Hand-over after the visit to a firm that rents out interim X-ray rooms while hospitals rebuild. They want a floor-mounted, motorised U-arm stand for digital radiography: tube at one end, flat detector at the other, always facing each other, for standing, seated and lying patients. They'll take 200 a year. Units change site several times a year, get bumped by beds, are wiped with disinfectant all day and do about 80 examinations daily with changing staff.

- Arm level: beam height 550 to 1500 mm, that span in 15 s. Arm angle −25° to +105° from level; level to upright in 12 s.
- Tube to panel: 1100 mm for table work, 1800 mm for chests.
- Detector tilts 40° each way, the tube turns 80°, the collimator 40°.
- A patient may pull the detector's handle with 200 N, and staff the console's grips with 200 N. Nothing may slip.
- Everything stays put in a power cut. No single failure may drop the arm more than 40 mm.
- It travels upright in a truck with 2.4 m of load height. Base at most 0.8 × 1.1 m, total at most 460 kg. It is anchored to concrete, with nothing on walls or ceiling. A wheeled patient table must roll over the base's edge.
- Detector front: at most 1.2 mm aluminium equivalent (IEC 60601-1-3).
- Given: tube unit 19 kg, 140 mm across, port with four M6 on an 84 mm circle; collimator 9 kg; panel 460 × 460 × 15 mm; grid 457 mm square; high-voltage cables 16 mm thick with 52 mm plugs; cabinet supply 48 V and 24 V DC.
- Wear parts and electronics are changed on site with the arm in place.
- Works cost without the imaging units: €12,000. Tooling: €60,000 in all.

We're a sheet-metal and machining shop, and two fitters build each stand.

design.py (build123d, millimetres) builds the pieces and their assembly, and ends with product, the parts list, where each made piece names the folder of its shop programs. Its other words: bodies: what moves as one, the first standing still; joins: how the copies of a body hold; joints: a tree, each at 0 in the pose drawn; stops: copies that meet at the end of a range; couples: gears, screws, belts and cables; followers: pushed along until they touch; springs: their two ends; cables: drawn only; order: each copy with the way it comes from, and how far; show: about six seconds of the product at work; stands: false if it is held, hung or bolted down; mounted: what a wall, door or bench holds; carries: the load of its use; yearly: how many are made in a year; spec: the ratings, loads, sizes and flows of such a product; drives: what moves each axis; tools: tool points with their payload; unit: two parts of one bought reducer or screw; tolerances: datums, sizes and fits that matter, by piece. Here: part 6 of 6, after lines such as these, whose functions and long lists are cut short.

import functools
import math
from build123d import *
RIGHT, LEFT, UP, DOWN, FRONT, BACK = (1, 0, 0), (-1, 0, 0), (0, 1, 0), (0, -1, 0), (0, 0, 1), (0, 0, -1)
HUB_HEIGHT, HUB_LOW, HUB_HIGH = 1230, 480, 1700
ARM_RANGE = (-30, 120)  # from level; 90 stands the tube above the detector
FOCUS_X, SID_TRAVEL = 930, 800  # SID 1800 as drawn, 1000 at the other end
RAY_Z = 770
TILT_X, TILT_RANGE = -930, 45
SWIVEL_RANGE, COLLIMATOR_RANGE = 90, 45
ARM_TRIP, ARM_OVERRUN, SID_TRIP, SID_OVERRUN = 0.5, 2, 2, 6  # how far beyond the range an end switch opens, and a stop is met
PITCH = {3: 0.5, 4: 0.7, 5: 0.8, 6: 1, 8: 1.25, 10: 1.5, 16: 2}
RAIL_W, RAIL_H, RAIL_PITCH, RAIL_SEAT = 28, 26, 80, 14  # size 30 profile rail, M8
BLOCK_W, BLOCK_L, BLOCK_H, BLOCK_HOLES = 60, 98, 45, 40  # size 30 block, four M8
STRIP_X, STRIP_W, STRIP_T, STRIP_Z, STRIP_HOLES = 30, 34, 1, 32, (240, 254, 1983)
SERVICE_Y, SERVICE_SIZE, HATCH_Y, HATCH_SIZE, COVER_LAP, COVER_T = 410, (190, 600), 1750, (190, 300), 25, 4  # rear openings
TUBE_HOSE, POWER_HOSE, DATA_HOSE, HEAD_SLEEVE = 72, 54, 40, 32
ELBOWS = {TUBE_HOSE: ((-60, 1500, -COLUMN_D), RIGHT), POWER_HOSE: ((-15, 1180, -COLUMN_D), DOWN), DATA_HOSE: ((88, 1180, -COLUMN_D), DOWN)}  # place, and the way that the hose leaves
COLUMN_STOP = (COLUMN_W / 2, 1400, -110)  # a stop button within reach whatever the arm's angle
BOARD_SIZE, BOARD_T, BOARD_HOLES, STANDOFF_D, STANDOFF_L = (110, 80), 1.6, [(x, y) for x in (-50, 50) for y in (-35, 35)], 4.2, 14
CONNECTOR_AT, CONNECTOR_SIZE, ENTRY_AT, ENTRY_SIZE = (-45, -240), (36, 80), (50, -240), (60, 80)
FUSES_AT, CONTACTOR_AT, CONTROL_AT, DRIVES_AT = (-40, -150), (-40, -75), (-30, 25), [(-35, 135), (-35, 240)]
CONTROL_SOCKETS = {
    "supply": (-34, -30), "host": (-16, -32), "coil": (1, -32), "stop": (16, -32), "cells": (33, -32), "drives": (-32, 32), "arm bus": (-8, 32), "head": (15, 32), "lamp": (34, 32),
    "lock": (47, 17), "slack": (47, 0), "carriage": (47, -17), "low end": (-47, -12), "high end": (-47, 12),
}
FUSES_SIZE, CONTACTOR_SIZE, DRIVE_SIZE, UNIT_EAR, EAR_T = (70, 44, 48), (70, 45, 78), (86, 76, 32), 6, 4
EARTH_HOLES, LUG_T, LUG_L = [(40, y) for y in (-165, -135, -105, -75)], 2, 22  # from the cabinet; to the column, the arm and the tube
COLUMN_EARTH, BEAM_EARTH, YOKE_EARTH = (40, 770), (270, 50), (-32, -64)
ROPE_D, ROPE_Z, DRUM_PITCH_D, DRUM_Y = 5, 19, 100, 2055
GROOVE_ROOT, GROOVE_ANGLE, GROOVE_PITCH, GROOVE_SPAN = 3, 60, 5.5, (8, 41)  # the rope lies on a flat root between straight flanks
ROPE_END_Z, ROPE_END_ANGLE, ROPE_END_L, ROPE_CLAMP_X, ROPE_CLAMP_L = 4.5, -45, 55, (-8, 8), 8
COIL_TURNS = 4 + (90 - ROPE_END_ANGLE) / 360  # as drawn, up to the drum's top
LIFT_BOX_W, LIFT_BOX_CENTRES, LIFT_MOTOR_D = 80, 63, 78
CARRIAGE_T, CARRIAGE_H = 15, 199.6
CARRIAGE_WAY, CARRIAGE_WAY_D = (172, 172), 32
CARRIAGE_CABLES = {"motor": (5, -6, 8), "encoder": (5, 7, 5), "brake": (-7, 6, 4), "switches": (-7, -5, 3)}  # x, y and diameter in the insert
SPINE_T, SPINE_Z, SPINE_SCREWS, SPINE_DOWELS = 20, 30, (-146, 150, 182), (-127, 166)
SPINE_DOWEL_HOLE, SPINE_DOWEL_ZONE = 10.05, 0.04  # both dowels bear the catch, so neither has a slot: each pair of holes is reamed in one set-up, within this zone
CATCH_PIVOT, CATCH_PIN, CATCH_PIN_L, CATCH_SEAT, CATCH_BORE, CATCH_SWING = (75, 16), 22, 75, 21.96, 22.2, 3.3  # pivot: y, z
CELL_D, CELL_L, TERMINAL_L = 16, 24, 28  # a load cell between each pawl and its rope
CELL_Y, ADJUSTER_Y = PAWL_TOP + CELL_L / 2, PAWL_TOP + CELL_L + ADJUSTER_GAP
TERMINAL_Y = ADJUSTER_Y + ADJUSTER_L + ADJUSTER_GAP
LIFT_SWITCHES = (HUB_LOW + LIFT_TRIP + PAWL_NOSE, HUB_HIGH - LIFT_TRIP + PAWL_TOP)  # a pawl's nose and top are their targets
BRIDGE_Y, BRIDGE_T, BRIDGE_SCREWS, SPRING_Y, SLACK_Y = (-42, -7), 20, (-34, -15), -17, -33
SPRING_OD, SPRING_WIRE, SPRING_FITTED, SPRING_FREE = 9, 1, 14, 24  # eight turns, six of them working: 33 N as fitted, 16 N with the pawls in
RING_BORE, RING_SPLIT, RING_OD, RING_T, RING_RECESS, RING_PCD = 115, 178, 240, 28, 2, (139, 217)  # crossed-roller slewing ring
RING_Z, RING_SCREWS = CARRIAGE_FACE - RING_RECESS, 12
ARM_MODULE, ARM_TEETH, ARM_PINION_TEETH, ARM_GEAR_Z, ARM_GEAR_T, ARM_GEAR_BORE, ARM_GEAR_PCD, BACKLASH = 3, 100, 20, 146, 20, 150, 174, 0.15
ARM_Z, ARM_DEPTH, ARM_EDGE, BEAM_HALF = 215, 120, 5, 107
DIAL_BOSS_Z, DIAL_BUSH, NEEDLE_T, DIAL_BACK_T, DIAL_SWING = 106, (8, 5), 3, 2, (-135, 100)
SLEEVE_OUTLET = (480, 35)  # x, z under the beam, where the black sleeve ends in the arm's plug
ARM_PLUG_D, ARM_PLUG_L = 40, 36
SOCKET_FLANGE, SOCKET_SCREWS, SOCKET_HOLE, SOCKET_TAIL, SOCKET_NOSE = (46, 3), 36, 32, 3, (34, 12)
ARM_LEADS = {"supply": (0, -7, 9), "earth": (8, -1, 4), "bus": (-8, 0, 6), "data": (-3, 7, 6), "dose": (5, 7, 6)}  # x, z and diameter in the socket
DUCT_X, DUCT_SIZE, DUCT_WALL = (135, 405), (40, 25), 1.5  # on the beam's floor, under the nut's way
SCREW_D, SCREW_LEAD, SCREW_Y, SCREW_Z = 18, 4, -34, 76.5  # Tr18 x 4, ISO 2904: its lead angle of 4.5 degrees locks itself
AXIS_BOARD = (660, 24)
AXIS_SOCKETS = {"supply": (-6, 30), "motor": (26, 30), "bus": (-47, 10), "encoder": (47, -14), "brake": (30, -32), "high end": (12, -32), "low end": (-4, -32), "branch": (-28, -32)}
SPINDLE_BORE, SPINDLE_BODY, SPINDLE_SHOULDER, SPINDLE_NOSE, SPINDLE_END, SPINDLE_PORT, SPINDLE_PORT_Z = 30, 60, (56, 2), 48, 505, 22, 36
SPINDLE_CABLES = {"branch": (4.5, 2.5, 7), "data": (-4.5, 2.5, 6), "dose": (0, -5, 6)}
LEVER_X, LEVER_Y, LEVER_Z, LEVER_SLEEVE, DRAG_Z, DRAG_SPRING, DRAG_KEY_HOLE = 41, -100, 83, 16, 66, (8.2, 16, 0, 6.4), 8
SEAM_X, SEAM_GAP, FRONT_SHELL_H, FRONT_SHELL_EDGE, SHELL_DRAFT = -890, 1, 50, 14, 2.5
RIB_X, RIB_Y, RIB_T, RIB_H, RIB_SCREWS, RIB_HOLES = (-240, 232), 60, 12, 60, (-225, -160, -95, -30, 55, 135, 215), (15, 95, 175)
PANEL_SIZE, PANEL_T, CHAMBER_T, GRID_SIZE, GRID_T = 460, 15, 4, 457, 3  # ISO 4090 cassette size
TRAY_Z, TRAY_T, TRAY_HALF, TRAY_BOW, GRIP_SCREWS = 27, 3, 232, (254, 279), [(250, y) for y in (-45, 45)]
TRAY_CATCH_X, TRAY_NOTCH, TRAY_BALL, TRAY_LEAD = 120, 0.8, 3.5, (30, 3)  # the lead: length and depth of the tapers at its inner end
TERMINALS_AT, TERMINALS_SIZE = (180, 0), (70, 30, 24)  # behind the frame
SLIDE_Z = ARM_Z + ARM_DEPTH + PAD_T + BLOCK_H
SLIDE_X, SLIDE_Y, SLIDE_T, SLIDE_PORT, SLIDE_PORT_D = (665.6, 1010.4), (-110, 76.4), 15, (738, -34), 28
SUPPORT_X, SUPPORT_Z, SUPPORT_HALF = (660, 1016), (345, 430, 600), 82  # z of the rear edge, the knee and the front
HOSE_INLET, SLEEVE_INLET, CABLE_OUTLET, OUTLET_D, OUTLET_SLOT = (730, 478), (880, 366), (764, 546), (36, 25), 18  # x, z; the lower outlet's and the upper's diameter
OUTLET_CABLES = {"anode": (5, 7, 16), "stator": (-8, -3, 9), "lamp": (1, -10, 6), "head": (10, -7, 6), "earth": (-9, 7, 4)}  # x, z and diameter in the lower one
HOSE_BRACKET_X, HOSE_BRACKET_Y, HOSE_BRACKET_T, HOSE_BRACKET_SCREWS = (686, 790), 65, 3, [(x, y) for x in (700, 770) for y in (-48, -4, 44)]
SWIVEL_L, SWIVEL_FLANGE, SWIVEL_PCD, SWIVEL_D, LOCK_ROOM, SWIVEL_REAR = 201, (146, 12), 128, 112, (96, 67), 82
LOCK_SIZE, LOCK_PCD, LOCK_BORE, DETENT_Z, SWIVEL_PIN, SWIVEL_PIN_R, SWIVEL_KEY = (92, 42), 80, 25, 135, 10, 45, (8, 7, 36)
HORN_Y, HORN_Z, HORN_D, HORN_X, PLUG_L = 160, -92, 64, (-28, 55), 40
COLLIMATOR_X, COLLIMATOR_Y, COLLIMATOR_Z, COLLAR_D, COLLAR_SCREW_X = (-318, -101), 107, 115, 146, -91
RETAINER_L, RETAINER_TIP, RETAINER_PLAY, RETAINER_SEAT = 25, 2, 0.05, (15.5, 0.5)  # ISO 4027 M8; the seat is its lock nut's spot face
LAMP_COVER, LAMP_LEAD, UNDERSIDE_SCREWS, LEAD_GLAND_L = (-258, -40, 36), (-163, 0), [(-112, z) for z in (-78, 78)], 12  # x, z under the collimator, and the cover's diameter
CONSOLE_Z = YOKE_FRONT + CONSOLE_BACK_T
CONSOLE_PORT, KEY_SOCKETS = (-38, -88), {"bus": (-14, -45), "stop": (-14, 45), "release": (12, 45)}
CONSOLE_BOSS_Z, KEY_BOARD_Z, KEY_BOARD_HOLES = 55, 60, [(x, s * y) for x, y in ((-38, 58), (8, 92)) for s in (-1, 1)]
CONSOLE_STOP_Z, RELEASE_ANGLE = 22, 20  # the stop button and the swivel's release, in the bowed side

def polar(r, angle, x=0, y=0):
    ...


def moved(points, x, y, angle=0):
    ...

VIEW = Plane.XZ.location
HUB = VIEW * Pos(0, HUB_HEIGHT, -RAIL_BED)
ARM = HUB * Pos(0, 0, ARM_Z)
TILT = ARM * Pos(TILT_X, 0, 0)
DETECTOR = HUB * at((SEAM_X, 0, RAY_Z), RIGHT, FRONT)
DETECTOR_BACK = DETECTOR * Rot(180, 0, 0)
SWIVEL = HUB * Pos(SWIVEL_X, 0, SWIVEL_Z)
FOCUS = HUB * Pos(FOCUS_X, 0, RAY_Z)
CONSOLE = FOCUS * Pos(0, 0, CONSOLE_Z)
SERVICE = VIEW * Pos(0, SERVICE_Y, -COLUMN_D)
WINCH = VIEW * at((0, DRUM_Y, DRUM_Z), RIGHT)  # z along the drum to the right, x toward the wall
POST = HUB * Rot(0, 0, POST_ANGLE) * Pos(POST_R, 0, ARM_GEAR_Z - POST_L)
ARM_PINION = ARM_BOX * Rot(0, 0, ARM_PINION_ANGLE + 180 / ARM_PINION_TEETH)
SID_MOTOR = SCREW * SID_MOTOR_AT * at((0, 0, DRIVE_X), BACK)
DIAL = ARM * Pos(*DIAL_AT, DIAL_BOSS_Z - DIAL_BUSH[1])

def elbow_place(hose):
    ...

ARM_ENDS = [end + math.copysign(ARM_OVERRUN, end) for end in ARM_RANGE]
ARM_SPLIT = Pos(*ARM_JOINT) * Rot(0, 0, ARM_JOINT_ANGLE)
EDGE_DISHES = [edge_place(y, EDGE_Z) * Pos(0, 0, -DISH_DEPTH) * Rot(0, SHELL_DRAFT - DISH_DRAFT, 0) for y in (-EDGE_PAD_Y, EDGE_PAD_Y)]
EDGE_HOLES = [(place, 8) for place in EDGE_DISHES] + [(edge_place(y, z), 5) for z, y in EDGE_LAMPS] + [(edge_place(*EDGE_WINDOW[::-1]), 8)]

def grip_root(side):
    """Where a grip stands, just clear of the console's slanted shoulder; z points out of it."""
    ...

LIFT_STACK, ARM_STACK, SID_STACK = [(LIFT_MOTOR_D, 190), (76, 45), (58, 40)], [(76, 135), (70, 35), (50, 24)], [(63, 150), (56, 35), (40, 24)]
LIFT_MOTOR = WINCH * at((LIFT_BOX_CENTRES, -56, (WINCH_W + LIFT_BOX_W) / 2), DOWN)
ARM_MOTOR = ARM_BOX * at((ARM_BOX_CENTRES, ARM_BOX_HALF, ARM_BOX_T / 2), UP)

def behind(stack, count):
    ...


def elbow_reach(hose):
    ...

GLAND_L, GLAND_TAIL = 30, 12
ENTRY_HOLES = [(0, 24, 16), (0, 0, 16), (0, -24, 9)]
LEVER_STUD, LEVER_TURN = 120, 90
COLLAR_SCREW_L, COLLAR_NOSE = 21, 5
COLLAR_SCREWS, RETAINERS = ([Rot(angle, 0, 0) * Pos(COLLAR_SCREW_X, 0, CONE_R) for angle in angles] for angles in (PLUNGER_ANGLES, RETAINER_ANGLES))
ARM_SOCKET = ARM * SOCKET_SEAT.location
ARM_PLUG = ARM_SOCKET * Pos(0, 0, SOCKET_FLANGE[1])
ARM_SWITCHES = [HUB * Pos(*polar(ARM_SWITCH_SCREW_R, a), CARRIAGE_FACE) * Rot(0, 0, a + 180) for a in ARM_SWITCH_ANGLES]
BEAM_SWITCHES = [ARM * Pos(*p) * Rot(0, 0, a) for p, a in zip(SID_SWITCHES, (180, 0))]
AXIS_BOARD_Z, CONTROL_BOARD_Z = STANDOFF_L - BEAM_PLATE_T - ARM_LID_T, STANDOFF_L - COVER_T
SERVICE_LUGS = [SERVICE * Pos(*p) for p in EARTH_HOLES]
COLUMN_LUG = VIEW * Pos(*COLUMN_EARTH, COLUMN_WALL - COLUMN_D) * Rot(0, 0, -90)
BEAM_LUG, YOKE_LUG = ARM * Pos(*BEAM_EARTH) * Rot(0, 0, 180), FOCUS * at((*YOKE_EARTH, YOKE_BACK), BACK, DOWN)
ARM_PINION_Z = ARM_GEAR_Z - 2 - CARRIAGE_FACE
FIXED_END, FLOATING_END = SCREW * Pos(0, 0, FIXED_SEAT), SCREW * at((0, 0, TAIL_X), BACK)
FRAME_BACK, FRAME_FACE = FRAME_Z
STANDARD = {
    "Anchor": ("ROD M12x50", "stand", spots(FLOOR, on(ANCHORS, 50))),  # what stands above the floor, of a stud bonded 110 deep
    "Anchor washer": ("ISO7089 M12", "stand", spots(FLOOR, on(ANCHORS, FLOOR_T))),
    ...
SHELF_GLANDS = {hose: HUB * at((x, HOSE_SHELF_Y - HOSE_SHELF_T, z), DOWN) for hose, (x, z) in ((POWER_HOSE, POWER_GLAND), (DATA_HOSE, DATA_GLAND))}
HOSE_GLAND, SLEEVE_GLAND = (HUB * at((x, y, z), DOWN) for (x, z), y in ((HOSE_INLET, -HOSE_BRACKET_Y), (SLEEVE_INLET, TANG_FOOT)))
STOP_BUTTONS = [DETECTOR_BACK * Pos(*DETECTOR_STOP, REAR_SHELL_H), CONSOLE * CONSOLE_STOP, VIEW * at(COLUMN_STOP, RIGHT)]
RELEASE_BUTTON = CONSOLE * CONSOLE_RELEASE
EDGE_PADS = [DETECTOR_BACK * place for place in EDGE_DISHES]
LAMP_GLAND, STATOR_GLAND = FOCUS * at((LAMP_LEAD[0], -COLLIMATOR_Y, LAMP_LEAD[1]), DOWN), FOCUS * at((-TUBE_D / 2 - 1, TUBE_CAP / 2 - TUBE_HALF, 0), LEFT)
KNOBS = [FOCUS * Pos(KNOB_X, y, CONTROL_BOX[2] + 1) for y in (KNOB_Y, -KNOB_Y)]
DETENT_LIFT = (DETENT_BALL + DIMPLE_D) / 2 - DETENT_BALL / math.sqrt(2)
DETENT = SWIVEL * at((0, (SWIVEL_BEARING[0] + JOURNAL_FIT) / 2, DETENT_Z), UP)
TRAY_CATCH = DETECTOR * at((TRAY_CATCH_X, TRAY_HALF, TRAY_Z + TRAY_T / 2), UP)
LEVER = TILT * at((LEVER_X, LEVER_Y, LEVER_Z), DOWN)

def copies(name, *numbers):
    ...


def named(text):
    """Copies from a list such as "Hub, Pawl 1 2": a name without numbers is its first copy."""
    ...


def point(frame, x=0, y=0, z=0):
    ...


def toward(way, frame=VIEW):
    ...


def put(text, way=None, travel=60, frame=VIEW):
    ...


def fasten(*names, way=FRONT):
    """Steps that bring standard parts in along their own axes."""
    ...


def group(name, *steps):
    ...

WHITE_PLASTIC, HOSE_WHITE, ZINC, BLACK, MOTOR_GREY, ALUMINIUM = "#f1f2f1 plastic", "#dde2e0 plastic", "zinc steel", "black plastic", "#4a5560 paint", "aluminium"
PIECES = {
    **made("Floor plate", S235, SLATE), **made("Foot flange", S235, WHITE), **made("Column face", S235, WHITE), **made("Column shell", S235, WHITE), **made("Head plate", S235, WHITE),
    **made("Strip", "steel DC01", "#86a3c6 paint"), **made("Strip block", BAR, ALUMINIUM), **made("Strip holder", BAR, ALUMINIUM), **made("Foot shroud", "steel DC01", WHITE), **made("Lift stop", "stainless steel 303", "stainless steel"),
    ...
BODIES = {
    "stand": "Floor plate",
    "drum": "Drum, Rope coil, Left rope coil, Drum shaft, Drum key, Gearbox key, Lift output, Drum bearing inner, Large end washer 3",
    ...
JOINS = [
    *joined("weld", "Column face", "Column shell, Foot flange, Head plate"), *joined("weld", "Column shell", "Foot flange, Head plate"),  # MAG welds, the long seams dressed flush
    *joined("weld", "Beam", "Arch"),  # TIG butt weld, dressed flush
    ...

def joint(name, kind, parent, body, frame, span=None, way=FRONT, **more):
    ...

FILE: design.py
JOINTS = [
    joint("lift", "slide", "stand", "carriage", HUB * Pos(0, 0, RAIL_H), (HUB_LOW - HUB_HEIGHT, HUB_HIGH - HUB_HEIGHT), UP),
    joint("rotation", "hinge", "carriage", "arm", HUB * Pos(0, 0, RING_Z + RING_T / 2), ARM_RANGE, after={"lift": 250}),  # shown one after the other; the controller starts the turn 1 s behind the lift
    joint("sid", "slide", "arm", "slide", HUB * Pos(FOCUS_X, 0, SLIDE_Z), (-SID_TRAVEL, 0), RIGHT),
    joint("tilt", "hinge", "arm", "detector", TILT * Pos(0, 0, ARM_DEPTH / 2), (-TILT_RANGE, TILT_RANGE), holds_by=named("Tilt clamp, Tilt spindle"), after={"tilt clamp": LEVER_TURN}),
    joint("swivel", "hinge", "slide", "head", SWIVEL * Pos(0, 0, DETENT_Z), (-SWIVEL_RANGE, SWIVEL_RANGE), holds_by=named("Swivel lock, Lock hub")),
    joint("collimator", "hinge", "head", "collimator", FOCUS * Pos(COLLAR_SCREW_X, 0, 0), (-COLLIMATOR_RANGE, COLLIMATOR_RANGE), LEFT, holds_by=named("Collar screw, Port ring")),
    joint("drum", "hinge", "stand", "drum", WINCH),
    joint("catch", "hinge", "carriage", "catch", HUB * Pos(0, *CATCH_PIVOT), (0, CATCH_SWING), RIGHT, holds_by="load"),
    joint("arm pinion", "hinge", "carriage", "arm pinion", ARM_PINION * Pos(0, 0, ARM_PINION_Z)),
    joint("dial", "hinge", "arm", "needle", DIAL * Pos(0, 0, DIAL_BUSH[1] / 2), DIAL_SWING, holds_by="load"),
    joint("lead screw", "hinge", "arm", "lead screw", FIXED_END),
    joint("motor pulley", "hinge", "arm", "motor pulley", SID_MOTOR, way=BACK),
    joint("tilt clamp", "screw", "arm", "lever", LEVER * Pos(0, 0, LEVER_Y - 10), (0, LEVER_TURN), pitch=PITCH[10]),
    joint("grid", "slide", "detector", "tray", DETECTOR * Pos(0, 0, TRAY_Z), (0, 2 * TRAY_HALF + 70), RIGHT, comes_out=True, holds_by=named("Tray ball, Grid tray")),
    joint("tray catch", "slide", "detector", "tray ball", TRAY_CATCH, (0, TRAY_NOTCH)),
    joint("detent", "slide", "slide", "detent ball", DETENT, (0, round(DETENT_LIFT, 2))),
    joint("field height", "hinge", "collimator", "upper knob", KNOBS[0], (-75, 75), holds_by=named("Collimator panel, Collimator knob 1")),
    joint("field width", "hinge", "collimator", "lower knob", KNOBS[1], (-75, 75), holds_by=named("Collimator panel, Collimator knob 2")),
]

ORDER = [
    *group("column", put("Column face"), put("Column shell", BACK), put("Foot flange", DOWN), put("Head plate", UP)),
    *put("Floor plate"), *fasten("Anchor", "Anchor washer", "Anchor nut"), *put("@column", UP), *fasten("Foot screw"),
    *put("Tube hose elbow, Power hose elbow, Data hose elbow", BACK), *fasten("Elbow screw"), *put("Stop button 3", RIGHT), *put("Barrel switch 1 2", FRONT), *put("Lift switch nut 1 2", BACK, 24),
    *[{"put": [copy], "path": [toward((0, 0, 20)), toward((0, SERVICE_Y - COLUMN_EARTH[1], 0)), toward((0, 0, -80))]} for copy in named("Earth lug 5, Earth screw 5")],  # through the service opening
    *put("Lift rail 1 2", FRONT), *fasten("Lift rail screw"), *put("Lift block 1 3", UP, 1000), *put("Lift block 2 4", UP, 700),
    *put("Strip holder, Lift stop 1 2", FRONT), *fasten("Holder screw", "Lift stop screw"),
    *group("hub", put("Hub"), put("Slewing ring outer, Slewing ring inner", BACK), fasten("Inner ring screw")),
    *group("shelf", put("Hose shelf"), put("Power hose gland, Data hose gland", DOWN), put("Power hose nut, Data hose nut", UP, 20)),
    *group("bridge", put("Catch bridge"), put("Catch spring", FRONT)),
    *group("spine", put("Spine"), fasten("Spine dowel"), put("Catch pin", RIGHT), put("Catch bush 1", RIGHT), put("Catch bush 2", LEFT), put("@bridge", BACK), put("Pawl 1", LEFT), put("Pawl 2", RIGHT),
           fasten("Bridge screw"), put("Slack switch", FRONT), put("Slack switch nut", FRONT, 20)),
    *group("carriage", put("Carriage plate"), put("Carriage insert", FRONT, 20), put("@hub", FRONT), fasten("Outer ring screw", "Arm stop screw"), put("@spine", BACK), fasten("Spine screw"),
           put("Rope cell 1 2", UP, 20), fasten("Adjuster nut", way=BACK), put("Rope adjuster 1 2", UP, 20), put("Terminal nut 1 2", UP, 20), put("Rope terminal 1 2", UP, 24),
           put("Adjuster lid", FRONT), fasten("Adjuster lid screw"), put("End switch 1 2", FRONT), fasten("Carriage switch screw"), put("@shelf", BACK), fasten("Shelf screw")),
    *put("@carriage", FRONT, 100), *fasten("Lift block screw"),
    *put("Arm gearbox, Arm motor, Arm brake, Arm encoder, Arm output", FRONT, 280), *fasten("Arm gearbox screw"),
    *group("gear", put("Arm gear"), put("Stop post", BACK), fasten("Post screw"), put("Rotation flag", RIGHT, 20, POST), fasten("Flag screw")),
    *put("@gear", FRONT, 270), *fasten("Gear screw"), *put("Arm pinion", FRONT), *put("Large end washer 1", FRONT), *fasten("Arm pinion screw"),
    *put("Gearbox cheek, Bearing cheek", UP), *fasten("Winch screw"), *put("Lift gearbox, Lift output, Lift motor, Lift brake, Lift encoder", UP, 420), *fasten("Lift gearbox screw"),
    *group("drum", put("Drum"), fasten("Rope set screw"), [{"put": named("Rope coil, Left rope coil"), "in_place": "wound"}]),
    *group("drum shaft", put("Drum shaft"), put("Drum key, Gearbox key", BACK)),
    *put("@drum", UP, 130), *put("@drum shaft", LEFT, 220), *put("Large end washer 3", RIGHT), *fasten("Drum shaft screw", "Drum set screw"),
    *put("Drum bearing inner, Drum bearing outer", LEFT), *put("Drum housing", LEFT), *fasten("Drum housing screw"), *put("Rope keeper 1 2", BACK, 120), *fasten("Keeper screw"),
    *group("service cover", put("Service cover"), fasten("Control standoff", way=BACK), put("Control board", FRONT), fasten("Control board screw"),
           put("Fuse block, Contactor, Servo drive 1 2", FRONT), put("Base connector, Cable entry", BACK), fasten("Unit screw"), put("Earth lug 1 2 3 4", FRONT, 10), put("Earth screw 1 2 3 4", FRONT, 10)),
    *put("@service cover", BACK, 100), *put("Motor hatch", BACK), *fasten("Rear cover screw"), *put("Lower side cover, Upper side cover", RIGHT), *fasten("Side cover screw"),
    *fasten("Hub dowel"),
    *group("nut bracket", put("Nut bracket"), fasten("SID flag")),
    *group("drive bracket", put("Drive bracket"), fasten("Drive dowel"), put("SID buffer 2", LEFT), put("Fixed unit", RIGHT), fasten("Fixed unit screw"), put("SID motor, SID brake, SID encoder, SID output", LEFT), fasten("SID motor screw")),
    *group("tail bracket", put("Tail bracket"), put("SID buffer 1", RIGHT), put("Floating unit", LEFT), fasten("Floating unit screw")),
    *group("lead screw", put("Lead screw, Lead nut, Safety nut"), put("@nut bracket", LEFT, 900), fasten("Nut screw"), put("@tail bracket", LEFT), put("@drive bracket", RIGHT, 300), put("Bearing nut", RIGHT),
           put("Motor pulley, Screw pulley", RIGHT), fasten("Motor pulley screw", "Screw pulley screw"), [{"put": ["Belt-1"], "in_place": "wound"}]),
    *group("SID drive", put("Beam plate"), put("Earth lug 6, End switch 3 4", FRONT), fasten("Beam earth screw", "Arm switch screw"), put("@lead screw", FRONT), fasten("Bracket screw")),
    *group("tilt spindle", put("Tilt spindle"), put("Tilt clamp", BACK, 130), put("Drag spring", DOWN), fasten("Drag screw", "Tilt pin"), put("Spindle insert", UP, 20),
           put("Tilt bearing inner 2, Tilt bearing outer 2", FRONT, 420), put("Tilt bearing inner 1, Tilt bearing outer 1", BACK)),
    *group("tilt plate", put("Tilt plate"), fasten("Tilt dowel", "Tilt stop screw")),
    *group("weldment", put("Beam"), put("Arch", LEFT, 60, VIEW * ARM_SPLIT)),
    *group("arm", put("@weldment"), put("Dial bush", BACK, 130), put("Dial needle", BACK, 130), put("Dial back", BACK, 130), fasten("Dial screw"),
           [{"put": named("Cable duct"), "path": [toward((0, 40, 0)), toward((0, 0, -70))]}], put("Arm socket", FRONT, 20, ARM_SOCKET), fasten("Socket screw"),
           put("@SID drive", BACK, 110), fasten("Beam plate screw"), put("@tilt spindle", BACK, 530), fasten("Tilt clamp screw"), put("@tilt plate", BACK), fasten("Tilt plate screw"),
           put("Wave spring", BACK), put("Tilt cap", BACK), fasten("Tilt cap screw"), put("Arm lid 1 2 3", BACK), fasten("Lid screw"), put("Lever sleeve", DOWN), put("Clamp lever", DOWN, 130)),
    *put("@arm", FRONT, 130), *fasten("Hub screw"), *put("Rail pad", FRONT), *put("SID rail", FRONT), *fasten("SID rail screw"),
    *put("Upper cover", UP, 220), *put("Lower cover", DOWN, 220), *fasten("Carriage cover screw"),
    *group("board", put("Board lid"), fasten("Axis standoff", way=BACK), put("Axis board", FRONT), fasten("Axis board screw")),
    *put("@board", BACK, 40), *fasten("Board lid screw"),
    *put("Neck back", LEFT), *put("Neck front", RIGHT), *fasten("Neck screw"),
    *put("SID block 1", RIGHT, 300), *put("SID block 2", RIGHT, 140), *put("Tube carriage", FRONT), *fasten("SID block screw"), *put("Tang", DOWN), *put("Tang plate", DOWN), *fasten("Tang screw", "Tang bolt"),
    *put("Sleeve gland", DOWN), *put("Arm plug", FRONT, 20, ARM_SOCKET), *put("Hose bracket, Outlet bracket", FRONT), *fasten("Hose bracket screw", "Swivel dowel"), *put("Support insert", FRONT, 14), *put("Tube hose gland, Lower outlet", DOWN), *put("Tube hose nut, Upper outlet", UP, 20),
    *group("swivel spindle", put("Swivel spindle"), fasten("Pivot dowel"), put("Swivel bearing inner 2, Swivel bearing outer 2", BACK, 200), put("Swivel key", RIGHT)),
    *group("swivel", put("Swivel housing"), fasten("Swivel stop pin"), put("@swivel spindle", FRONT, 210), put("Swivel bearing inner 1, Swivel bearing outer 1", BACK, 110),
           put("Swivel lock, Lock hub", BACK, 100), fasten("Lock screw"), put("Large end washer 2", BACK), fasten("Lock hub screw"), put("Detent plunger, Detent ball", UP, 40)),
    *put("@swivel", FRONT), *fasten("Swivel housing screw"),
    *group("swivel plate", put("Swivel plate"), fasten("Swivel pin", way=BACK), fasten("Yoke dowel")), *put("@swivel plate", FRONT), *fasten("Pivot screw"),
    *group("yoke", put("Tube yoke"), put("Earth lug 7", BACK), fasten("Yoke earth screw")), *put("@yoke", FRONT), *fasten("Yoke screw"),
    *group("key board", put("Key board"), put("Console key 1 2 3 4 5 6", FRONT)),
    *group("upper grip", put("Grip 1"), put("Grip pin 1", BACK, 20, CONSOLE * grip_root(1))), *group("lower grip", put("Grip 2"), put("Grip pin 2", BACK, 20, CONSOLE * grip_root(-1))),
    *group("console", put("Console case"), fasten("Console insert"), put("Overlay", FRONT), put("Light pipe", FRONT), put("@key board", BACK, 100), fasten("Key board screw"),
           put("@upper grip", FRONT, 20, CONSOLE * grip_root(1)), put("@lower grip", FRONT, 20, CONSOLE * grip_root(-1)),
           *[put(f"Grip post {k}", BACK, 8, CONSOLE * grip_root(side)) for k, side in ((1, 1), (2, -1))], fasten("Grip screw"), put("Console post 1 2 3 4", BACK, 70), put("Stop button 2", RIGHT), put("Stop button nut 2", LEFT, 32),
           put("Release button", FRONT, 40, RELEASE_BUTTON), put("Stop button nut 3", BACK, 32, RELEASE_BUTTON),
           put("Console back", BACK), put("Cable bush", BACK, 14), fasten("Console screw", "Grip post screw")),
    *put("@console", FRONT), *fasten("Console mount screw"),
    *put("Tube housing, Cathode cap, Anode cap, Tube insert, Cathode plug, Anode plug, Stator gland", RIGHT, 200), *put("Port ring", LEFT), *fasten("Port screw", "Collar pin"),
    *put("Thrust washer", LEFT), *put("Collimator case, Collimator shutters, Collimator bezel, Collimator window, Collimator panel, Collimator button, Collimator gland, Collimator knob 1 2", LEFT, 100),
    *[step for k, place in enumerate(RETAINERS, 1) for step in put(f"Retaining screw {k}", FRONT, RETAINER_L, FOCUS * place)], *fasten("Retaining nut"),
    *[step for k, place in enumerate(COLLAR_SCREWS, 1) for step in put(f"Collar screw {k}", FRONT, COLLAR_SCREW_L, FOCUS * place)],
    {"put": named("Support cover"), "path": [toward((-190, 0, 0)), toward((0, 0, 30)), toward((0, -400, 0))]}, *put("Swivel cover", RIGHT, 240), *fasten("Support screw"),
    *group("front shell", put("Front shell"), put("Face backing", LEFT), put("Face core", RIGHT), put("Face plate", RIGHT), put("Shell post 1 2 3 4", LEFT)),
    *group("detector", put("Detector frame"), put("Saddle 1 2, Frame rib 1 2, Shell spacer 1 2 3 4 5 6, Terminal strip", LEFT), fasten("Saddle screw", "Rib screw", "Spacer screw", "Terminal screw"), put("Flat panel", RIGHT), fasten("Panel screw"),
           put("Exposure chamber", RIGHT), put("Lower guide, Upper guide", RIGHT), put("@front shell", RIGHT), fasten("Frame screw")),
    *put("Spindle key 1 2", RIGHT), *put("@detector", FRONT, 230), *fasten("Saddle set screw"),
    *group("rear shell", put("Rear shell"), put("Edge pad 1, Edge key 1 2", FRONT, 20, EDGE_PADS[0]), put("Edge pad 2, Edge key 3 4", FRONT, 20, EDGE_PADS[1]),
           *[put(name, FRONT, 20, DETECTOR_BACK * place) for name, (place, _) in zip(("Ready lamp", "Fault lamp", "Remote receiver"), EDGE_HOLES[2:])], put("Stop button 1", LEFT), put("Stop button nut 1", RIGHT)),
    *put("@rear shell", LEFT, 120), *put("Wide washer 1 2", LEFT), *fasten("Rear shell screw"),
    *group("handle", put("Handle"), put("Handle plug 1 2", BACK, 100)), *put("@handle", LEFT), *fasten("Handle screw"),
    *group("grid tray", put("Grid tray"), put("Grid, Tray grip", RIGHT), fasten("Tray grip screw")),
    *put("@grid tray", FRONT, 540), *put("Tray plunger, Tray ball", DOWN),
    # The strips cover the turnbuckles, so they go in when the ropes have been evened under the full load
    *put("Strip block 1 2", FRONT), *put("Strip spring 1 2", DOWN), *fasten("Tension screw"), *put("Strip 1 2", UP, 1800), *fasten("Strip screw"), *put("Foot shroud", FRONT), *fasten("Shroud screw"),
    *put("Cap", UP, 160), *fasten("Cap screw"),
]


# ---- Cables
BEND, HANGS = 3.6, -1  # a cable's bend radius in diameters; the mark of a point that a hanging cable passes through
GREY, ORANGE, GREEN, DATA_BLUE = "#8a8f96 plastic", "#d9782a plastic", "#7fa83a plastic", "#3d6fb0 plastic"


def leg(body, frame, *corners, radius=0, shift=(0, 0, 0)):
    """The corners of a cable's way on one body."""
    return [(body, (frame * Pos(*corner) * Pos(*shift)).position, radius) for corner in corners]


def cable(d, finish, *legs):
    corners = sum(legs, [])
    ways = [(b[1] - a[1]).normalized() for a, b in zip(corners, corners[1:])]
    stations = [(*corners[0][:2], ways[0])]
    for before, (body, here, radius), after, a, b in zip(corners, corners[1:], corners[2:], ways, ways[1:]):
        half, middle = math.radians(a.get_angle(b)) / 2, (a + b).normalized()
        if radius == HANGS or half < 0.05:
            stations.append((body, here, (a * (after[1] - here).length + b * (here - before[1]).length).normalized()))
            continue
        radius = radius or BEND * d
        crown = [(body, here + (b - a).normalized() * (radius / math.cos(half) - radius), middle)] if half > 0.4 else []
        stations += [(body, here - a * radius * math.tan(half), a), *crown, (body, here + b * radius * math.tan(half), b)]
    stations.append((*corners[-1][:2], ways[-1]))
    stations = [s for s, after in zip(stations, stations[1:]) if (after[1] - s[1]).dot(s[2]) > 2] + stations[-1:]
    return {"d": d, "finish": finish, "through": [[body, [round(v, 2) for v in place], [round(v, 4) for v in way]] for body, place, way in stations]}


def to(corners):
    return corners[::-1]


def riser(body, frame, place, z, top):
    """Straight out of a socket or terminal, as far as top."""
    return leg(body, frame, (*place, z), (*place, top))


def control(socket, top):
    return riser("stand", SERVICE * Pos(*CONTROL_AT), CONTROL_SOCKETS[socket], CONTROL_BOARD_Z + BOARD_T, top)


def axis_board(socket, top):
    return riser("arm", ARM * Pos(*AXIS_BOARD), AXIS_SOCKETS[socket], AXIS_BOARD_Z + BOARD_T, top)


def key_board(socket, top):
    return riser("head", CONSOLE, KEY_SOCKETS[socket], KEY_BOARD_Z, top)


def terminal(body, frame, size, x, side, top):
    return riser(body, frame, (x, side * (size[1] / 2 - 5.5)), size[2] - 14, top)


def connector(x, y, top):
    return riser("stand", SERVICE * Pos(*CONNECTOR_AT), (x, y), 12 - COVER_T, top)


def entry(k, top):
    return riser("stand", SERVICE * Pos(*ENTRY_AT), (0, -ENTRY_HOLES[k][1]), -COVER_T - 14, top)


rotation_drive, lift_drive = (functools.partial(terminal, "stand", SERVICE * Pos(*place), DRIVE_SIZE) for place in DRIVES_AT)
fuses = functools.partial(terminal, "stand", SERVICE * Pos(*FUSES_AT), FUSES_SIZE)
contactor = functools.partial(terminal, "stand", SERVICE * Pos(*CONTACTOR_AT), CONTACTOR_SIZE)
terminals = functools.partial(terminal, "detector", DETECTOR_BACK * Pos(*TERMINALS_AT, -FRAME_BACK), TERMINALS_SIZE)

HOSE_LOOPS = {
    TUBE_HOSE: [(175, 1448, -255), (250, 1270, -220), (256, 860, -90), (345, 630, 10), (535, 530, 175), (660, 700, 345)],
    POWER_HOSE: [(45, 810, -345), (110, 625, -340), (160, 530, -260), (260, 575, -10), (275, 630, 25), (285, 775, 50)],
    DATA_HOSE: [(120, 805, -290), (155, 630, -265), (170, 590, -230), (205, 580, -55), (205, 650, 10), (200, 775, 35)],
}
HOSE_ENDS = {TUBE_HOSE: ("slide", HOSE_GLAND), POWER_HOSE: ("carriage", SHELF_GLANDS[POWER_HOSE]), DATA_HOSE: ("carriage", SHELF_GLANDS[DATA_HOSE])}
LOOP_Y = -180  # of the service loop under the collimator
COIL_END = ROPE_END_Z + COIL_TURNS * GROOVE_PITCH


def hose_way(d, shift=(0, 0, 0)):
    reach, (body, gland) = elbow_reach(d), HOSE_ENDS[d]
    outlet = [(elbow_place(d) * Pos(0, -reach - drop, reach + 5)).position for drop in (1, 60)]
    return leg("stand", VIEW, *outlet, *HOSE_LOOPS[d], radius=HANGS, shift=shift) + leg(body, Pos(gland.position) * VIEW, (0, -70, 0), (0, -8, 0), radius=HANGS, shift=shift)


def through(d, *shift):
    """Up the column, out by an elbow and along its hose to the gland."""
    reach = elbow_reach(d)
    return leg("stand", VIEW * Pos(*ELBOWS[d][0]), (0, -300, 75), (0, 0, 75), (0, 0, -reach - 5), radius=reach, shift=shift) + hose_way(d, shift)[1:]


def over_plate(x, z, name, top):
    """From a gland of the shelf up behind the carriage plate and through its insert, as far as top."""
    way = moved([CARRIAGE_CABLES[name][:2]], *CARRIAGE_WAY)[0]
    return leg("carriage", HUB, (x, 40, z), (*way, 10), (*way, top))


def sleeve_way(u=0, v=0):
    """Along the black sleeve from the tube support to the arm's plug; u and v set a lead off its middle."""
    return (leg("slide", SLEEVE_GLAND, (-u, v, 8), (-u, v, GLAND_L), radius=HANGS) + leg("slide", HUB, (860, -230, 322), (715, -250, 228), radius=HANGS, shift=(0, u, v))
            + leg("arm", HUB, (540, -214, 238), radius=HANGS, shift=(0, u, v)) + leg("arm", ARM_PLUG, (u, v, ARM_PLUG_L), (u, v, 2 * SOCKET_NOSE[1]), radius=HANGS))


def to_arm(name, *shift):
    """By the thick hose to the tube support, back through its carriage, and along the black sleeve: hanging loops take up lift, rotation and SID by bending."""
    u, v, d = ARM_LEADS[name]
    y, lane, z = SLIDE_PORT[1] - u, -66 - u, SLEEVE_INLET[1] + v
    corners = [(HOSE_INLET[0] + shift[0], y, HOSE_INLET[1] + shift[2]), (SLIDE_PORT[0] + v, y, z), (785, lane, z), (SLEEVE_INLET[0] - u, lane, z)]
    return through(TUBE_HOSE, *shift) + leg("slide", HUB, *corners, radius=3 * d) + sleeve_way(u, v)


def from_socket(name, lane, x):
    """From the arm's socket through the duct, at the height lane, to x between the hub and the lead screw's tail."""
    u, v, d = ARM_LEADS[name]
    z, bend = SLEEVE_OUTLET[1] + v, SOCKET_TAIL + 3 * d + 1 - BEAM_HALF
    return leg("arm", ARM_SOCKET, (u, v, -SOCKET_TAIL)) + leg("arm", ARM, (SLEEVE_OUTLET[0] + u, max(lane, bend), z), (DUCT_X[1] + 10, lane, z), (DUCT_X[0], lane, z), (x, lane, z), radius=3 * d)


def from_lug(body, place, *beyond):
    return leg(body, place, (LUG_L, 0, 3.5), (LUG_L + 20, 0, 3.5), *beyond)


def from_cover(k, top):
    return from_lug("stand", SERVICE_LUGS[k], (LUG_L + 20, 0, top))


def arch_way(z, *start):
    return leg("arm", ARM, *((x, y, z) for x, y in (*start, (-60, 170), (-215, 290), (-604, 468), (-850, 520), (-1040, 545), (-1185, 190))), radius=45)


def into_detector(z, name):
    """Down the arch's leg, into the spindle's port and out of its end."""
    x, back, _ = SPINDLE_CABLES[name]
    port, lane = SPINDLE_PORT_Z - back, -6 - back
    return leg("arm", ARM, (-1160, 64, z), (-1030, 72 + x, port), (TILT_X + x, 72 + x, port)) + leg("detector", TILT, (x, lane, port), (x, lane, SPINDLE_END))


def through_rib(x, side, shift):
    """From the terminal strip through the nearest hole of a rib."""
    z = RIB_H / 2 - FRAME_BACK + shift
    return terminals(x, side, z) + leg("detector", DETECTOR_BACK, *((RIB_HOLES[-1] + x / 3, side * (RIB_Y + y), z) for y in (-18, 18)))


def to_edge(place, depth):
    return leg("detector", DETECTOR_BACK * place, (0, 0, -30), (0, 0, -depth))


def in_support(x, z, name, top):
    """Over from (x, z) inside the hose bracket, and down through the lower outlet."""
    u, v, d = OUTLET_CABLES[name]
    u, v = CABLE_OUTLET[0] + u, CABLE_OUTLET[1] + v
    return leg("slide", HUB, (x, top, z), (u, top, v), radius=3 * d) + leg("slide", HUB, (u, -HOSE_BRACKET_Y - 3, v), (u, -SUPPORT_HALF, v + 1), radius=HANGS)


def service_loop(*shift):
    """The slack that the swivel takes up: over 470 of each high-voltage cable is free, and 380 is needed at the stops."""
    return (leg("slide", HUB, (760, -132, 570), (718, LOOP_Y, 645), radius=HANGS, shift=shift)
            + leg("head", HUB, *((x, LOOP_Y, z) for x, z in (polar(50, a, 750, 730) for a in (180, 135, 90))), radius=HANGS, shift=shift))


def lamp_loop():
    """The lamp's lead follows the collimator as well as the swivel; its extra slack lies back under the support"""
    bight = [*(polar(40, a, 820, 580) for a in (-90, -45, 0, 45, 90)), (745, 645)]
    return leg("slide", HUB, (774, -140, 538), *((x, LOOP_Y + 10, z) for x, z in bight), radius=HANGS) + service_loop(10, 10, -16)[2:4]


def to_anode():
    return leg("head", HUB, (690, LOOP_Y, 780), (801, LOOP_Y, 780), (801, -HORN_Y, RAY_Z + HORN_Z), radius=50) + leg("head", FOCUS, (HORN_X[0] - PLUG_L, -HORN_Y, HORN_Z))


def to_cathode(r=60):
    """The cathode cable's slack lies back over the support, outside the collimator's swing"""
    (x, z), y, plug = CABLE_OUTLET, HOSE_BRACKET_Y + 5 + r, HORN_X[0] - PLUG_L
    return (leg("slide", HUB, (x, y, z), (x, y, z - 2 * r), (x + 2 * r, y, z - 2 * r), (x + 2 * r, y + 5, z - r / 2), radius=r)
            + leg("head", FOCUS, (plug - r, HORN_Y - 5, HORN_Z - 1.5 * r), (plug - r, HORN_Y, HORN_Z), (plug, HORN_Y, HORN_Z), radius=r))


# Rails, from the generator's cabinet through the base connector:
#   48 V 32 A: fuse block, the contactor's first pole, lift and rotation drives (15 A, 30 A peak, each)
#   24 V 20 A: fuse block, the contactor's second pole, the arm's plug, the axis board's bridge and brake (10 A, 15 A peak)
#   24 V, ahead of the contactor: control board, and from its fuses the two drives' logic and brakes (2 A), the axis board's logic with the detector (2 A), console, lamp and stop loop
#   150 kV and the anode's stator: straight from the generator through the cable entry and the divisible 72 mm hose, which is closed round them
# Lift motor, brake, encoder: upper servo drive, up the column. Rotation motor, brake, encoder: lower servo drive, by the two small hoses.
# SID motor, brake, encoder, end switches: axis board. Detector keys, lamps, receiver: axis board, through the arch.
# Lift and rotation end switches, slack switch, rope cells: control board. Console keys and swivel release: key board, on the CAN bus.
# The panel's data and the exposure chamber's cable (supply, three field selects, reset, dose ramp) run through spindle, arch and beam to the arm's plug, and on to the base connector.
# No lead passes the hub: all the arm's come by the 72 mm hose to the tube support, and by the black sleeve to the plug under the beam.
# Keys move an axis only while they are held: the console's six run lift, rotation and SID, the detector's four lift and rotation. The release button alone opens the swivel lock.
# The lift stops and backs off when the rope cells' sum strays 150 N from the weight. The slack switch and the low end switch bar only the way down, so that UP always frees what lies under the arm.
# Earth: from the base connector to the service cover, and from there a wire each to the column, the arm and the tube's yoke.
# In column and arm, and under the collimator, the cables are tied to each other and to the ribs; the ties are left out
# Stop loop: console, detector and column buttons in series feed the contactor's coil, the drives' enable and the swivel lock. When it opens, all three motors lose their supply and all brakes close.
# Before it closes the contactor, the control board reads the mirror contact; a loop that is shorted to 24 V shows when the board drops its feed for that test.
CABLES = [
    *[cable(ROPE_D, "steel", leg("drum", WINCH, (3, DRUM_PITCH_D / 2, side * COIL_END)), leg("stand", WINCH, (-DRUM_PITCH_D / 2, DRUM_PITCH_D / 2, side * (COIL_END + GROOVE_PITCH / 4)), radius=DRUM_PITCH_D / 2),
            leg("carriage", HUB, (side * STRIP_X, TERMINAL_Y + TERMINAL_L, ROPE_Z))) for side in (-1, 1)],
    *[cable(d, HOSE_WHITE, hose_way(d)) for d in HOSE_LOOPS],
    cable(HEAD_SLEEVE, "#2c2e33 plastic", sleeve_way()),
    # supply and stop circuit in the column
    cable(11, BLACK, connector(0, -22, 100), to(fuses(0, -1, 100))),
    cable(5, GREEN, connector(10, 30, 50), to(from_cover(0, 50))),
    cable(4, GREEN, from_cover(3, 40), leg("stand", VIEW, (COLUMN_EARTH[0], 690, -160)), to(from_lug("stand", COLUMN_LUG))),
    cable(6, GREY, connector(-10, 20, 140), to(control("host", 140))),
    cable(8, BLACK, fuses(-28, 1, 115), to(contactor(26, -1, 115))),
    cable(8, BLACK, fuses(10, 1, 125), to(control("supply", 125))),
    cable(8, BLACK, fuses(28, 1, 102), to(contactor(-26, -1, 102))),
    cable(4, GREY, control("stop", 82), leg("stand", VIEW, (70, COLUMN_STOP[1], COLUMN_STOP[2])), leg("stand", STOP_BUTTONS[2], (0, 0, -32))),
    cable(8, BLACK, contactor(-28, 1, 105), to(rotation_drive(-34, -1, 105))),
    cable(8, BLACK, contactor(-16, 1, 118), to(lift_drive(-20, -1, 118))),
    cable(4, GREY, control("coil", 90), to(contactor(20, 1, 90))),
    cable(6, GREY, control("drives", 50), to(rotation_drive(-10, -1, 50))),
    cable(6, GREY, rotation_drive(-34, 1, 50), to(lift_drive(0, -1, 50))),
    cable(4, GREY, control("low end", 135), leg("stand", VIEW, (STRIP_X, LIFT_SWITCHES[0], -65), (STRIP_X, LIFT_SWITCHES[0], -29.5))),
    cable(4, GREY, control("high end", 150), leg("stand", VIEW, (-77, 1500, -50), (STRIP_X, LIFT_SWITCHES[1], -60), (STRIP_X, LIFT_SWITCHES[1], -29.5))),
    # lift
    cable(10, ORANGE, lift_drive(-30, 1, 100), leg("stand", LIFT_MOTOR, (0, -160, 149), (0, 1.5 - LIFT_MOTOR_D / 2, 149))),
    cable(5, GREY, lift_drive(-12, 1, 150), leg("stand", VIEW, (-47, 1400, -50)), leg("stand", LIFT_MOTOR * behind(LIFT_STACK, 2), (0, -34, 150), (0, -34, 0))),
    cable(6, GREY, lift_drive(6, 1, 160), leg("stand", VIEW, (-29, 1400, -40)), leg("stand", LIFT_MOTOR * behind(LIFT_STACK, 3), (0, 0, 110), (0, 0, 0))),
    # rotation and carriage
    cable(8, ORANGE, rotation_drive(30, 1, 70), through(POWER_HOSE, 9, 6, 0), over_plate(297, -2, "motor", 95), leg("carriage", HUB, (116, 160, 100), (116, 60, 100)), leg("carriage", ARM_MOTOR, (-36.5, 0, 93))),
    cable(4, GREY, rotation_drive(18, 1, 60), through(POWER_HOSE, 0, -10, 11), over_plate(288, 9, "brake", 104), leg("carriage", ARM_MOTOR * behind(ARM_STACK, 2), (-30, -4, 0))),
    cable(5, GREY, rotation_drive(6, 1, 80), through(DATA_HOSE, 8, 5, 0), over_plate(208, -2, "encoder", 76), leg("carriage", ARM_MOTOR * behind(ARM_STACK, 3), (0, 0, 25), (0, 0, 0))),
    cable(3, GREY, control("carriage", 60), through(DATA_HOSE, -10, -4, -6), over_plate(190, -8, "switches", 74), leg("carriage", HUB, (120, 191, 65), (-70, 191, 65)), leg("carriage", ARM_SWITCHES[0], (-25, 2, 5), (-11, 2, 5))),
    cable(3, GREY, leg("carriage", ARM_SWITCHES[0], (-11, -2, 5), (-25, -2, 5), (-25, -25, 5)), leg("carriage", HUB, *((*polar(153, a), 65) for a in range(150, 256, 15))),
          leg("carriage", ARM_SWITCHES[1], (-25, 25, 5), (-25, 0, 5), (-11, 0, 5))),
    cable(3, GREY, control("slack", 70), through(DATA_HOSE, 7, -8, -9), leg("carriage", HUB, (207, -18, -11), (150, -18, 43), (28, -18, 43), (28, -18, 76), (0, SLACK_Y, 76), (0, SLACK_Y, SPINE_Z + 30))),
    cable(3, GREY, control("cells", 52), through(DATA_HOSE, 11, 2, 4), leg("carriage", HUB, (211, 70, 2), (150, 70, 36), (64, 70, 30)), leg("catch", HUB, (64, CELL_Y, ROPE_Z), (STRIP_X + CELL_D / 2, CELL_Y, ROPE_Z))),
    cable(3, GREY, control("cells", 56), through(DATA_HOSE, -4, 11, -11), leg("carriage", HUB, (196, 82, -13), (165, 82, 32), (78, 82, 30), (78, ADJUSTER_Y + 8, 6), (-58, ADJUSTER_Y + 8, 6)),
          leg("catch", HUB, (-58, CELL_Y, ROPE_Z), (-STRIP_X - CELL_D / 2, CELL_Y, ROPE_Z))),

    # to the arm's plug, all highly flexible: the SID's supply, the arm's earth, the bus with the stop loop, the panel's data and the chamber's dose signal
    cable(9, BLACK, contactor(4, 1, 128), to_arm("supply", 1, 8, -16)),
    cable(4, GREEN, from_cover(2, 50), to_arm("earth", 7, 16, -23)),
    cable(6, GREY, control("arm bus", 70), to_arm("bus", 8, 26, -9)),
    cable(6, DATA_BLUE, connector(8, 10, 150), to_arm("data", 15, 20, -11)),
    cable(6, BLACK, connector(-8, 4, 160), to_arm("dose", 15, -17, -19)),
    # from the arm's socket
    cable(9, BLACK, from_socket("supply", -83, 86), leg("arm", ARM, (86, 66, 28), (170, 66, 50)), to(axis_board("supply", 50))),
    cable(4, GREEN, from_socket("earth", -78, 94), leg("arm", ARM, (94, 50, 34)), to(from_lug("arm", BEAM_LUG))),
    cable(6, GREY, from_socket("bus", -88, 80), leg("arm", ARM, (80, 34, 40)), to(axis_board("bus", 40))),
    cable(6, DATA_BLUE, from_socket("data", -86, 78), arch_way(78, (78, 90)), into_detector(78, "data"), leg("detector", DETECTOR, (40, 8, -44), (40, 8, FRAME_FACE))),
    cable(6, BLACK, from_socket("dose", -79, 86), arch_way(86, (86, 90)), into_detector(86, "dose"), leg("detector", DETECTOR, (20, 1, -40), (110, 30, -36), (262, 30, -36), (262, 30, 22), (PANEL_SIZE / 2, 30, 22))),
    # SID
    cable(7, ORANGE, axis_board("motor", 62), leg("arm", SID_MOTOR, (-50, 44, 105), (-21, 21, 105))),
    cable(4, GREY, axis_board("brake", 26), leg("arm", SID_MOTOR * behind(SID_STACK, 1), (-46, -22, 18), (-25.3, -12, 18))),
    cable(5, GREY, axis_board("encoder", 40), leg("arm", SID_MOTOR * behind(SID_STACK, 3), (0, 0, 30), (0, 0, 0))),
    *[cable(3, GREY, axis_board(socket, 25), leg("arm", ARM, (AXIS_BOARD[0] + side * 80, -34, 25)), leg("arm", place, (-110, side * 24, 5), (-50, 0, 5), (-11, 0, 5)))
      for socket, side, place in zip(("low end", "high end"), (-1, 1), BEAM_SWITCHES)],
    # detector
    cable(7, BLACK, axis_board("branch", 35), leg("arm", ARM, (560, 14, 35)), arch_way(68, (170, 78), (55, 125)), into_detector(68, "branch"), leg("detector", DETECTOR_BACK, (0, -8, 36), (50, 0, 62)), to(terminals(-25, 1, 62))),
    cable(4, BLACK, terminals(-16, 1, 45), leg("detector", DETECTOR_BACK, (105, 0, 45), (105, 0, -FRAME_FACE))),
    *[cable(2, GREY, through_rib(-20 + x, -1, x), leg("detector", STOP_BUTTONS[0], (x, 0, -57 + x), (x, 0, -32))) for x in (-3, 3)],
    *[cable(2, GREY, through_rib(6, side, 0), to_edge(place, 0)) for side, place in zip((-1, 1), EDGE_DISHES)],
    cable(2, GREY, terminals(30, 1, 30), to_edge(EDGE_HOLES[4][0], 8)),
    *[cable(1.5, GREY, terminals(8 * k - 2 + 2 * x, 1, 34 + 3 * k + x), to_edge(EDGE_HOLES[k][0] * Pos(x, 0), 10)) for k in (2, 3) for x in (-1.2, 1.2)],
    # tube head
    cable(16, "#4a4b50 plastic", entry(0, 125), through(TUBE_HOSE, 18, 9, 6), leg("slide", HUB, (748, -28, 484), (CABLE_OUTLET[0], 26, CABLE_OUTLET[1]), radius=70), to_cathode()),
    cable(16, "#6d6a66 plastic", entry(1, 125), through(TUBE_HOSE, -16, -8, -5), in_support(714, 473, "anode", -9), service_loop(0, 0, 0)[:2], to_anode()),
    cable(9, GREY, entry(2, 100), through(TUBE_HOSE, -13, -21, 13), in_support(717, 491, "stator", -26), service_loop(-14, -14, 4), leg("head", STATOR_GLAND, (0, 0, LEAD_GLAND_L + 10), (0, 0, LEAD_GLAND_L), radius=HANGS)),
    cable(4, GREEN, from_cover(1, 60), through(TUBE_HOSE, -23, 19, 8), in_support(707, 486, "earth", -38), service_loop(-4, -12, 0)[:2], leg("head", FOCUS, (-170, -196, -85), (-95, -190, -125), radius=HANGS), to(from_lug("head", YOKE_LUG, (90, 0, 16)))),
    cable(6, GREY, control("head", 90), through(TUBE_HOSE, 1, -3, 6), in_support(731, 484, "head", -30), service_loop(-2, -16, -6),
          leg("head", FOCUS, (-90, -185, 20), (-88, CONSOLE_PORT[1], 63), (*CONSOLE_PORT, 65), (*CONSOLE_PORT, CONSOLE_Z + 24)), to(key_board("bus", 30))),
    cable(6, BLACK, control("lamp", 100), through(TUBE_HOSE, 2, -10, 19), in_support(732, 497, "lamp", -34), lamp_loop(),
          leg("collimator", LAMP_GLAND, (-18, 0, 55), (0, 0, LEAD_GLAND_L + 10), (0, 0, LEAD_GLAND_L), radius=HANGS)),
    cable(4, GREY, control("lock", 110), through(TUBE_HOSE, -11, 2, -21), leg("slide", HUB, (719, -10, 457), (770, 0, 420)), leg("slide", SWIVEL, (-42, 0, 17), (-28, 0, LOCK_ROOM[1] - LOCK_SIZE[1]))),
    *[cable(2, GREY, riser("head", CONSOLE * Pos(x, 0), KEY_SOCKETS[socket], KEY_BOARD_Z, CONSOLE_STOP_Z + 2 * x + lift), leg("head", place, (-2 * x, 0, -55), (-2 * x, 0, -32)))
      for socket, lift, place in (("stop", 0, STOP_BUTTONS[1]), ("release", 8, RELEASE_BUTTON)) for x in (-1.25, 1.25)],
]

product = {
    "name": "Motorized U-arm digital radiography stand",
    "yearly": 200,
    "pieces": PIECES,
    "bodies": {body: named(text) + [c for name, (_, owner, _) in STANDARD.items() if owner == body for c in copies(name)] for body, text in BODIES.items()},
    "joins": JOINS,
    "joints": JOINTS,
    "stops": [
        {"joint": "lift", "at": HUB_LOW - HUB_HEIGHT, "between": named("Spine, Lift stop 1")}, {"joint": "lift", "at": HUB_HIGH - HUB_HEIGHT, "between": named("Spine, Lift stop 2")},
        *[{"joint": "rotation", "at": end, "between": named(f"Stop post, Arm stop screw {k}")} for k, end in enumerate(ARM_ENDS, 1)],
        *[{"joint": "sid", "at": end, "between": named(f"Nut bracket, SID buffer {k}")} for k, end in enumerate((-SID_TRAVEL - SID_OVERRUN, SID_OVERRUN), 1)],
        *[{"joint": "tilt", "at": side * TILT_RANGE, "between": named(f"Tilt pin, Tilt stop screw {k}")} for k, side in enumerate((-1, 1), 1)],
        *[{"joint": "swivel", "at": side * SWIVEL_RANGE, "between": named(f"Swivel pin, Swivel stop pin {k}")} for k, side in enumerate((-1, 1), 1)],
        *[{"joint": "collimator", "at": side * COLLIMATOR_RANGE, "between": named("Collar pin, Collimator case")} for side in (-1, 1)],
        {"joint": "catch", "at": 0, "between": named("Catch bridge, Spine")},
    ],
    "couples": [
        {"follows": "drum", "drive": "lift", "ratio": -360 / (math.pi * DRUM_PITCH_D), "cable": True},
        {"follows": "arm pinion", "drive": "rotation", "ratio": -ARM_TEETH / ARM_PINION_TEETH, "between": named("Arm pinion, Arm gear")},
        {"follows": "lead screw", "drive": "sid", "ratio": -360 / SCREW_LEAD, "between": named("Lead screw, Lead nut"), "unit": True},
        {"follows": "motor pulley", "drive": "lead screw", "between": named("Motor pulley, Screw pulley"), "belt": "Belt-1"},
    ],
    "followers": [{"joint": "tray catch", "between": named("Tray ball, Grid tray"), "toward": -1}, {"joint": "detent", "between": named("Detent ball, Swivel spindle"), "toward": -1}],
    "springs": [{"copy": "Catch spring-1", "from": ["carriage", point(HUB, 0, SPRING_Y, SPINE_Z)], "to": ["catch", point(HUB, 0, SPRING_Y, SPINE_Z - SPRING_FITTED)]}],
    "drives": [
        {"joint": "lift", "by": named("Lift gearbox, Lift output"), "rated": 2500, "peak": 3800, "speed": 78, "brake": True},  # 2.55 N m x 100 x 0.5 on a 50 mm radius
        {"joint": "rotation", "by": named("Arm gearbox, Arm output"), "rated": 600, "peak": 900, "speed": 9, "brake": True},  # the gearbox's 130 N m x 5 x 0.95; the motor has 1.59 N m x 200 x 0.5 to give
        {"joint": "sid", "by": named("SID motor, SID output"), "rated": 720, "peak": 1100, "speed": 88, "brake": True},  # 1.07 N m x 24 / 20 x 0.95 on a lead of 4, at 0.38
    ],
    "tools": [{"on": "Tube housing-1", "at": point(FOCUS), "payload_kg": 0}, {"on": "Face plate-1", "at": point(DETECTOR, 0, 0, FRONT_SHELL_H), "payload_kg": 10}],
    "cables": CABLES,
    "order": ORDER,
    "show": [
        {"move": {"lift": 250, "sid": -SID_TRAVEL}, "seconds": 1.4},
        {"move": {"rotation": 90, "dial": -90, "tilt clamp": LEVER_TURN}, "seconds": 1.6},
        {"move": {"tilt": 30, "swivel": 20, "collimator": 30}, "seconds": 0.8},
        {"move": {"tilt": 0, "swivel": 0, "collimator": 0}, "seconds": 0.6},
        {"move": {"rotation": 0, "dial": 0, "sid": 0, "tilt clamp": 0}, "seconds": 1.5},
        {"move": {"lift": -450}, "seconds": 1},
        {"move": {"lift": 0}, "seconds": 0.7},
    ],
    "tolerances": {name: {"features": [{"at": [0, y, z], "position": SPINE_DOWEL_ZONE} for y in SPINE_DOWELS]} for name, z in (("Carriage plate", CARRIAGE_T / 2), ("Spine", BLOCK_H - 8))},
    "carries": [{"on": ["Handle-1"], "newtons": 200}],
    "stands": False,
    "mounted": ["Floor plate-1", *copies("Anchor")],
    "spec": {
        "grams": 392000,
        "volts": 48,
        "loads": [{"on": "Grip-1", "newtons": 200, "way": toward(FRONT)}, {"on": "Handle-1", "newtons": 200, "way": toward(LEFT)}],
    },
}
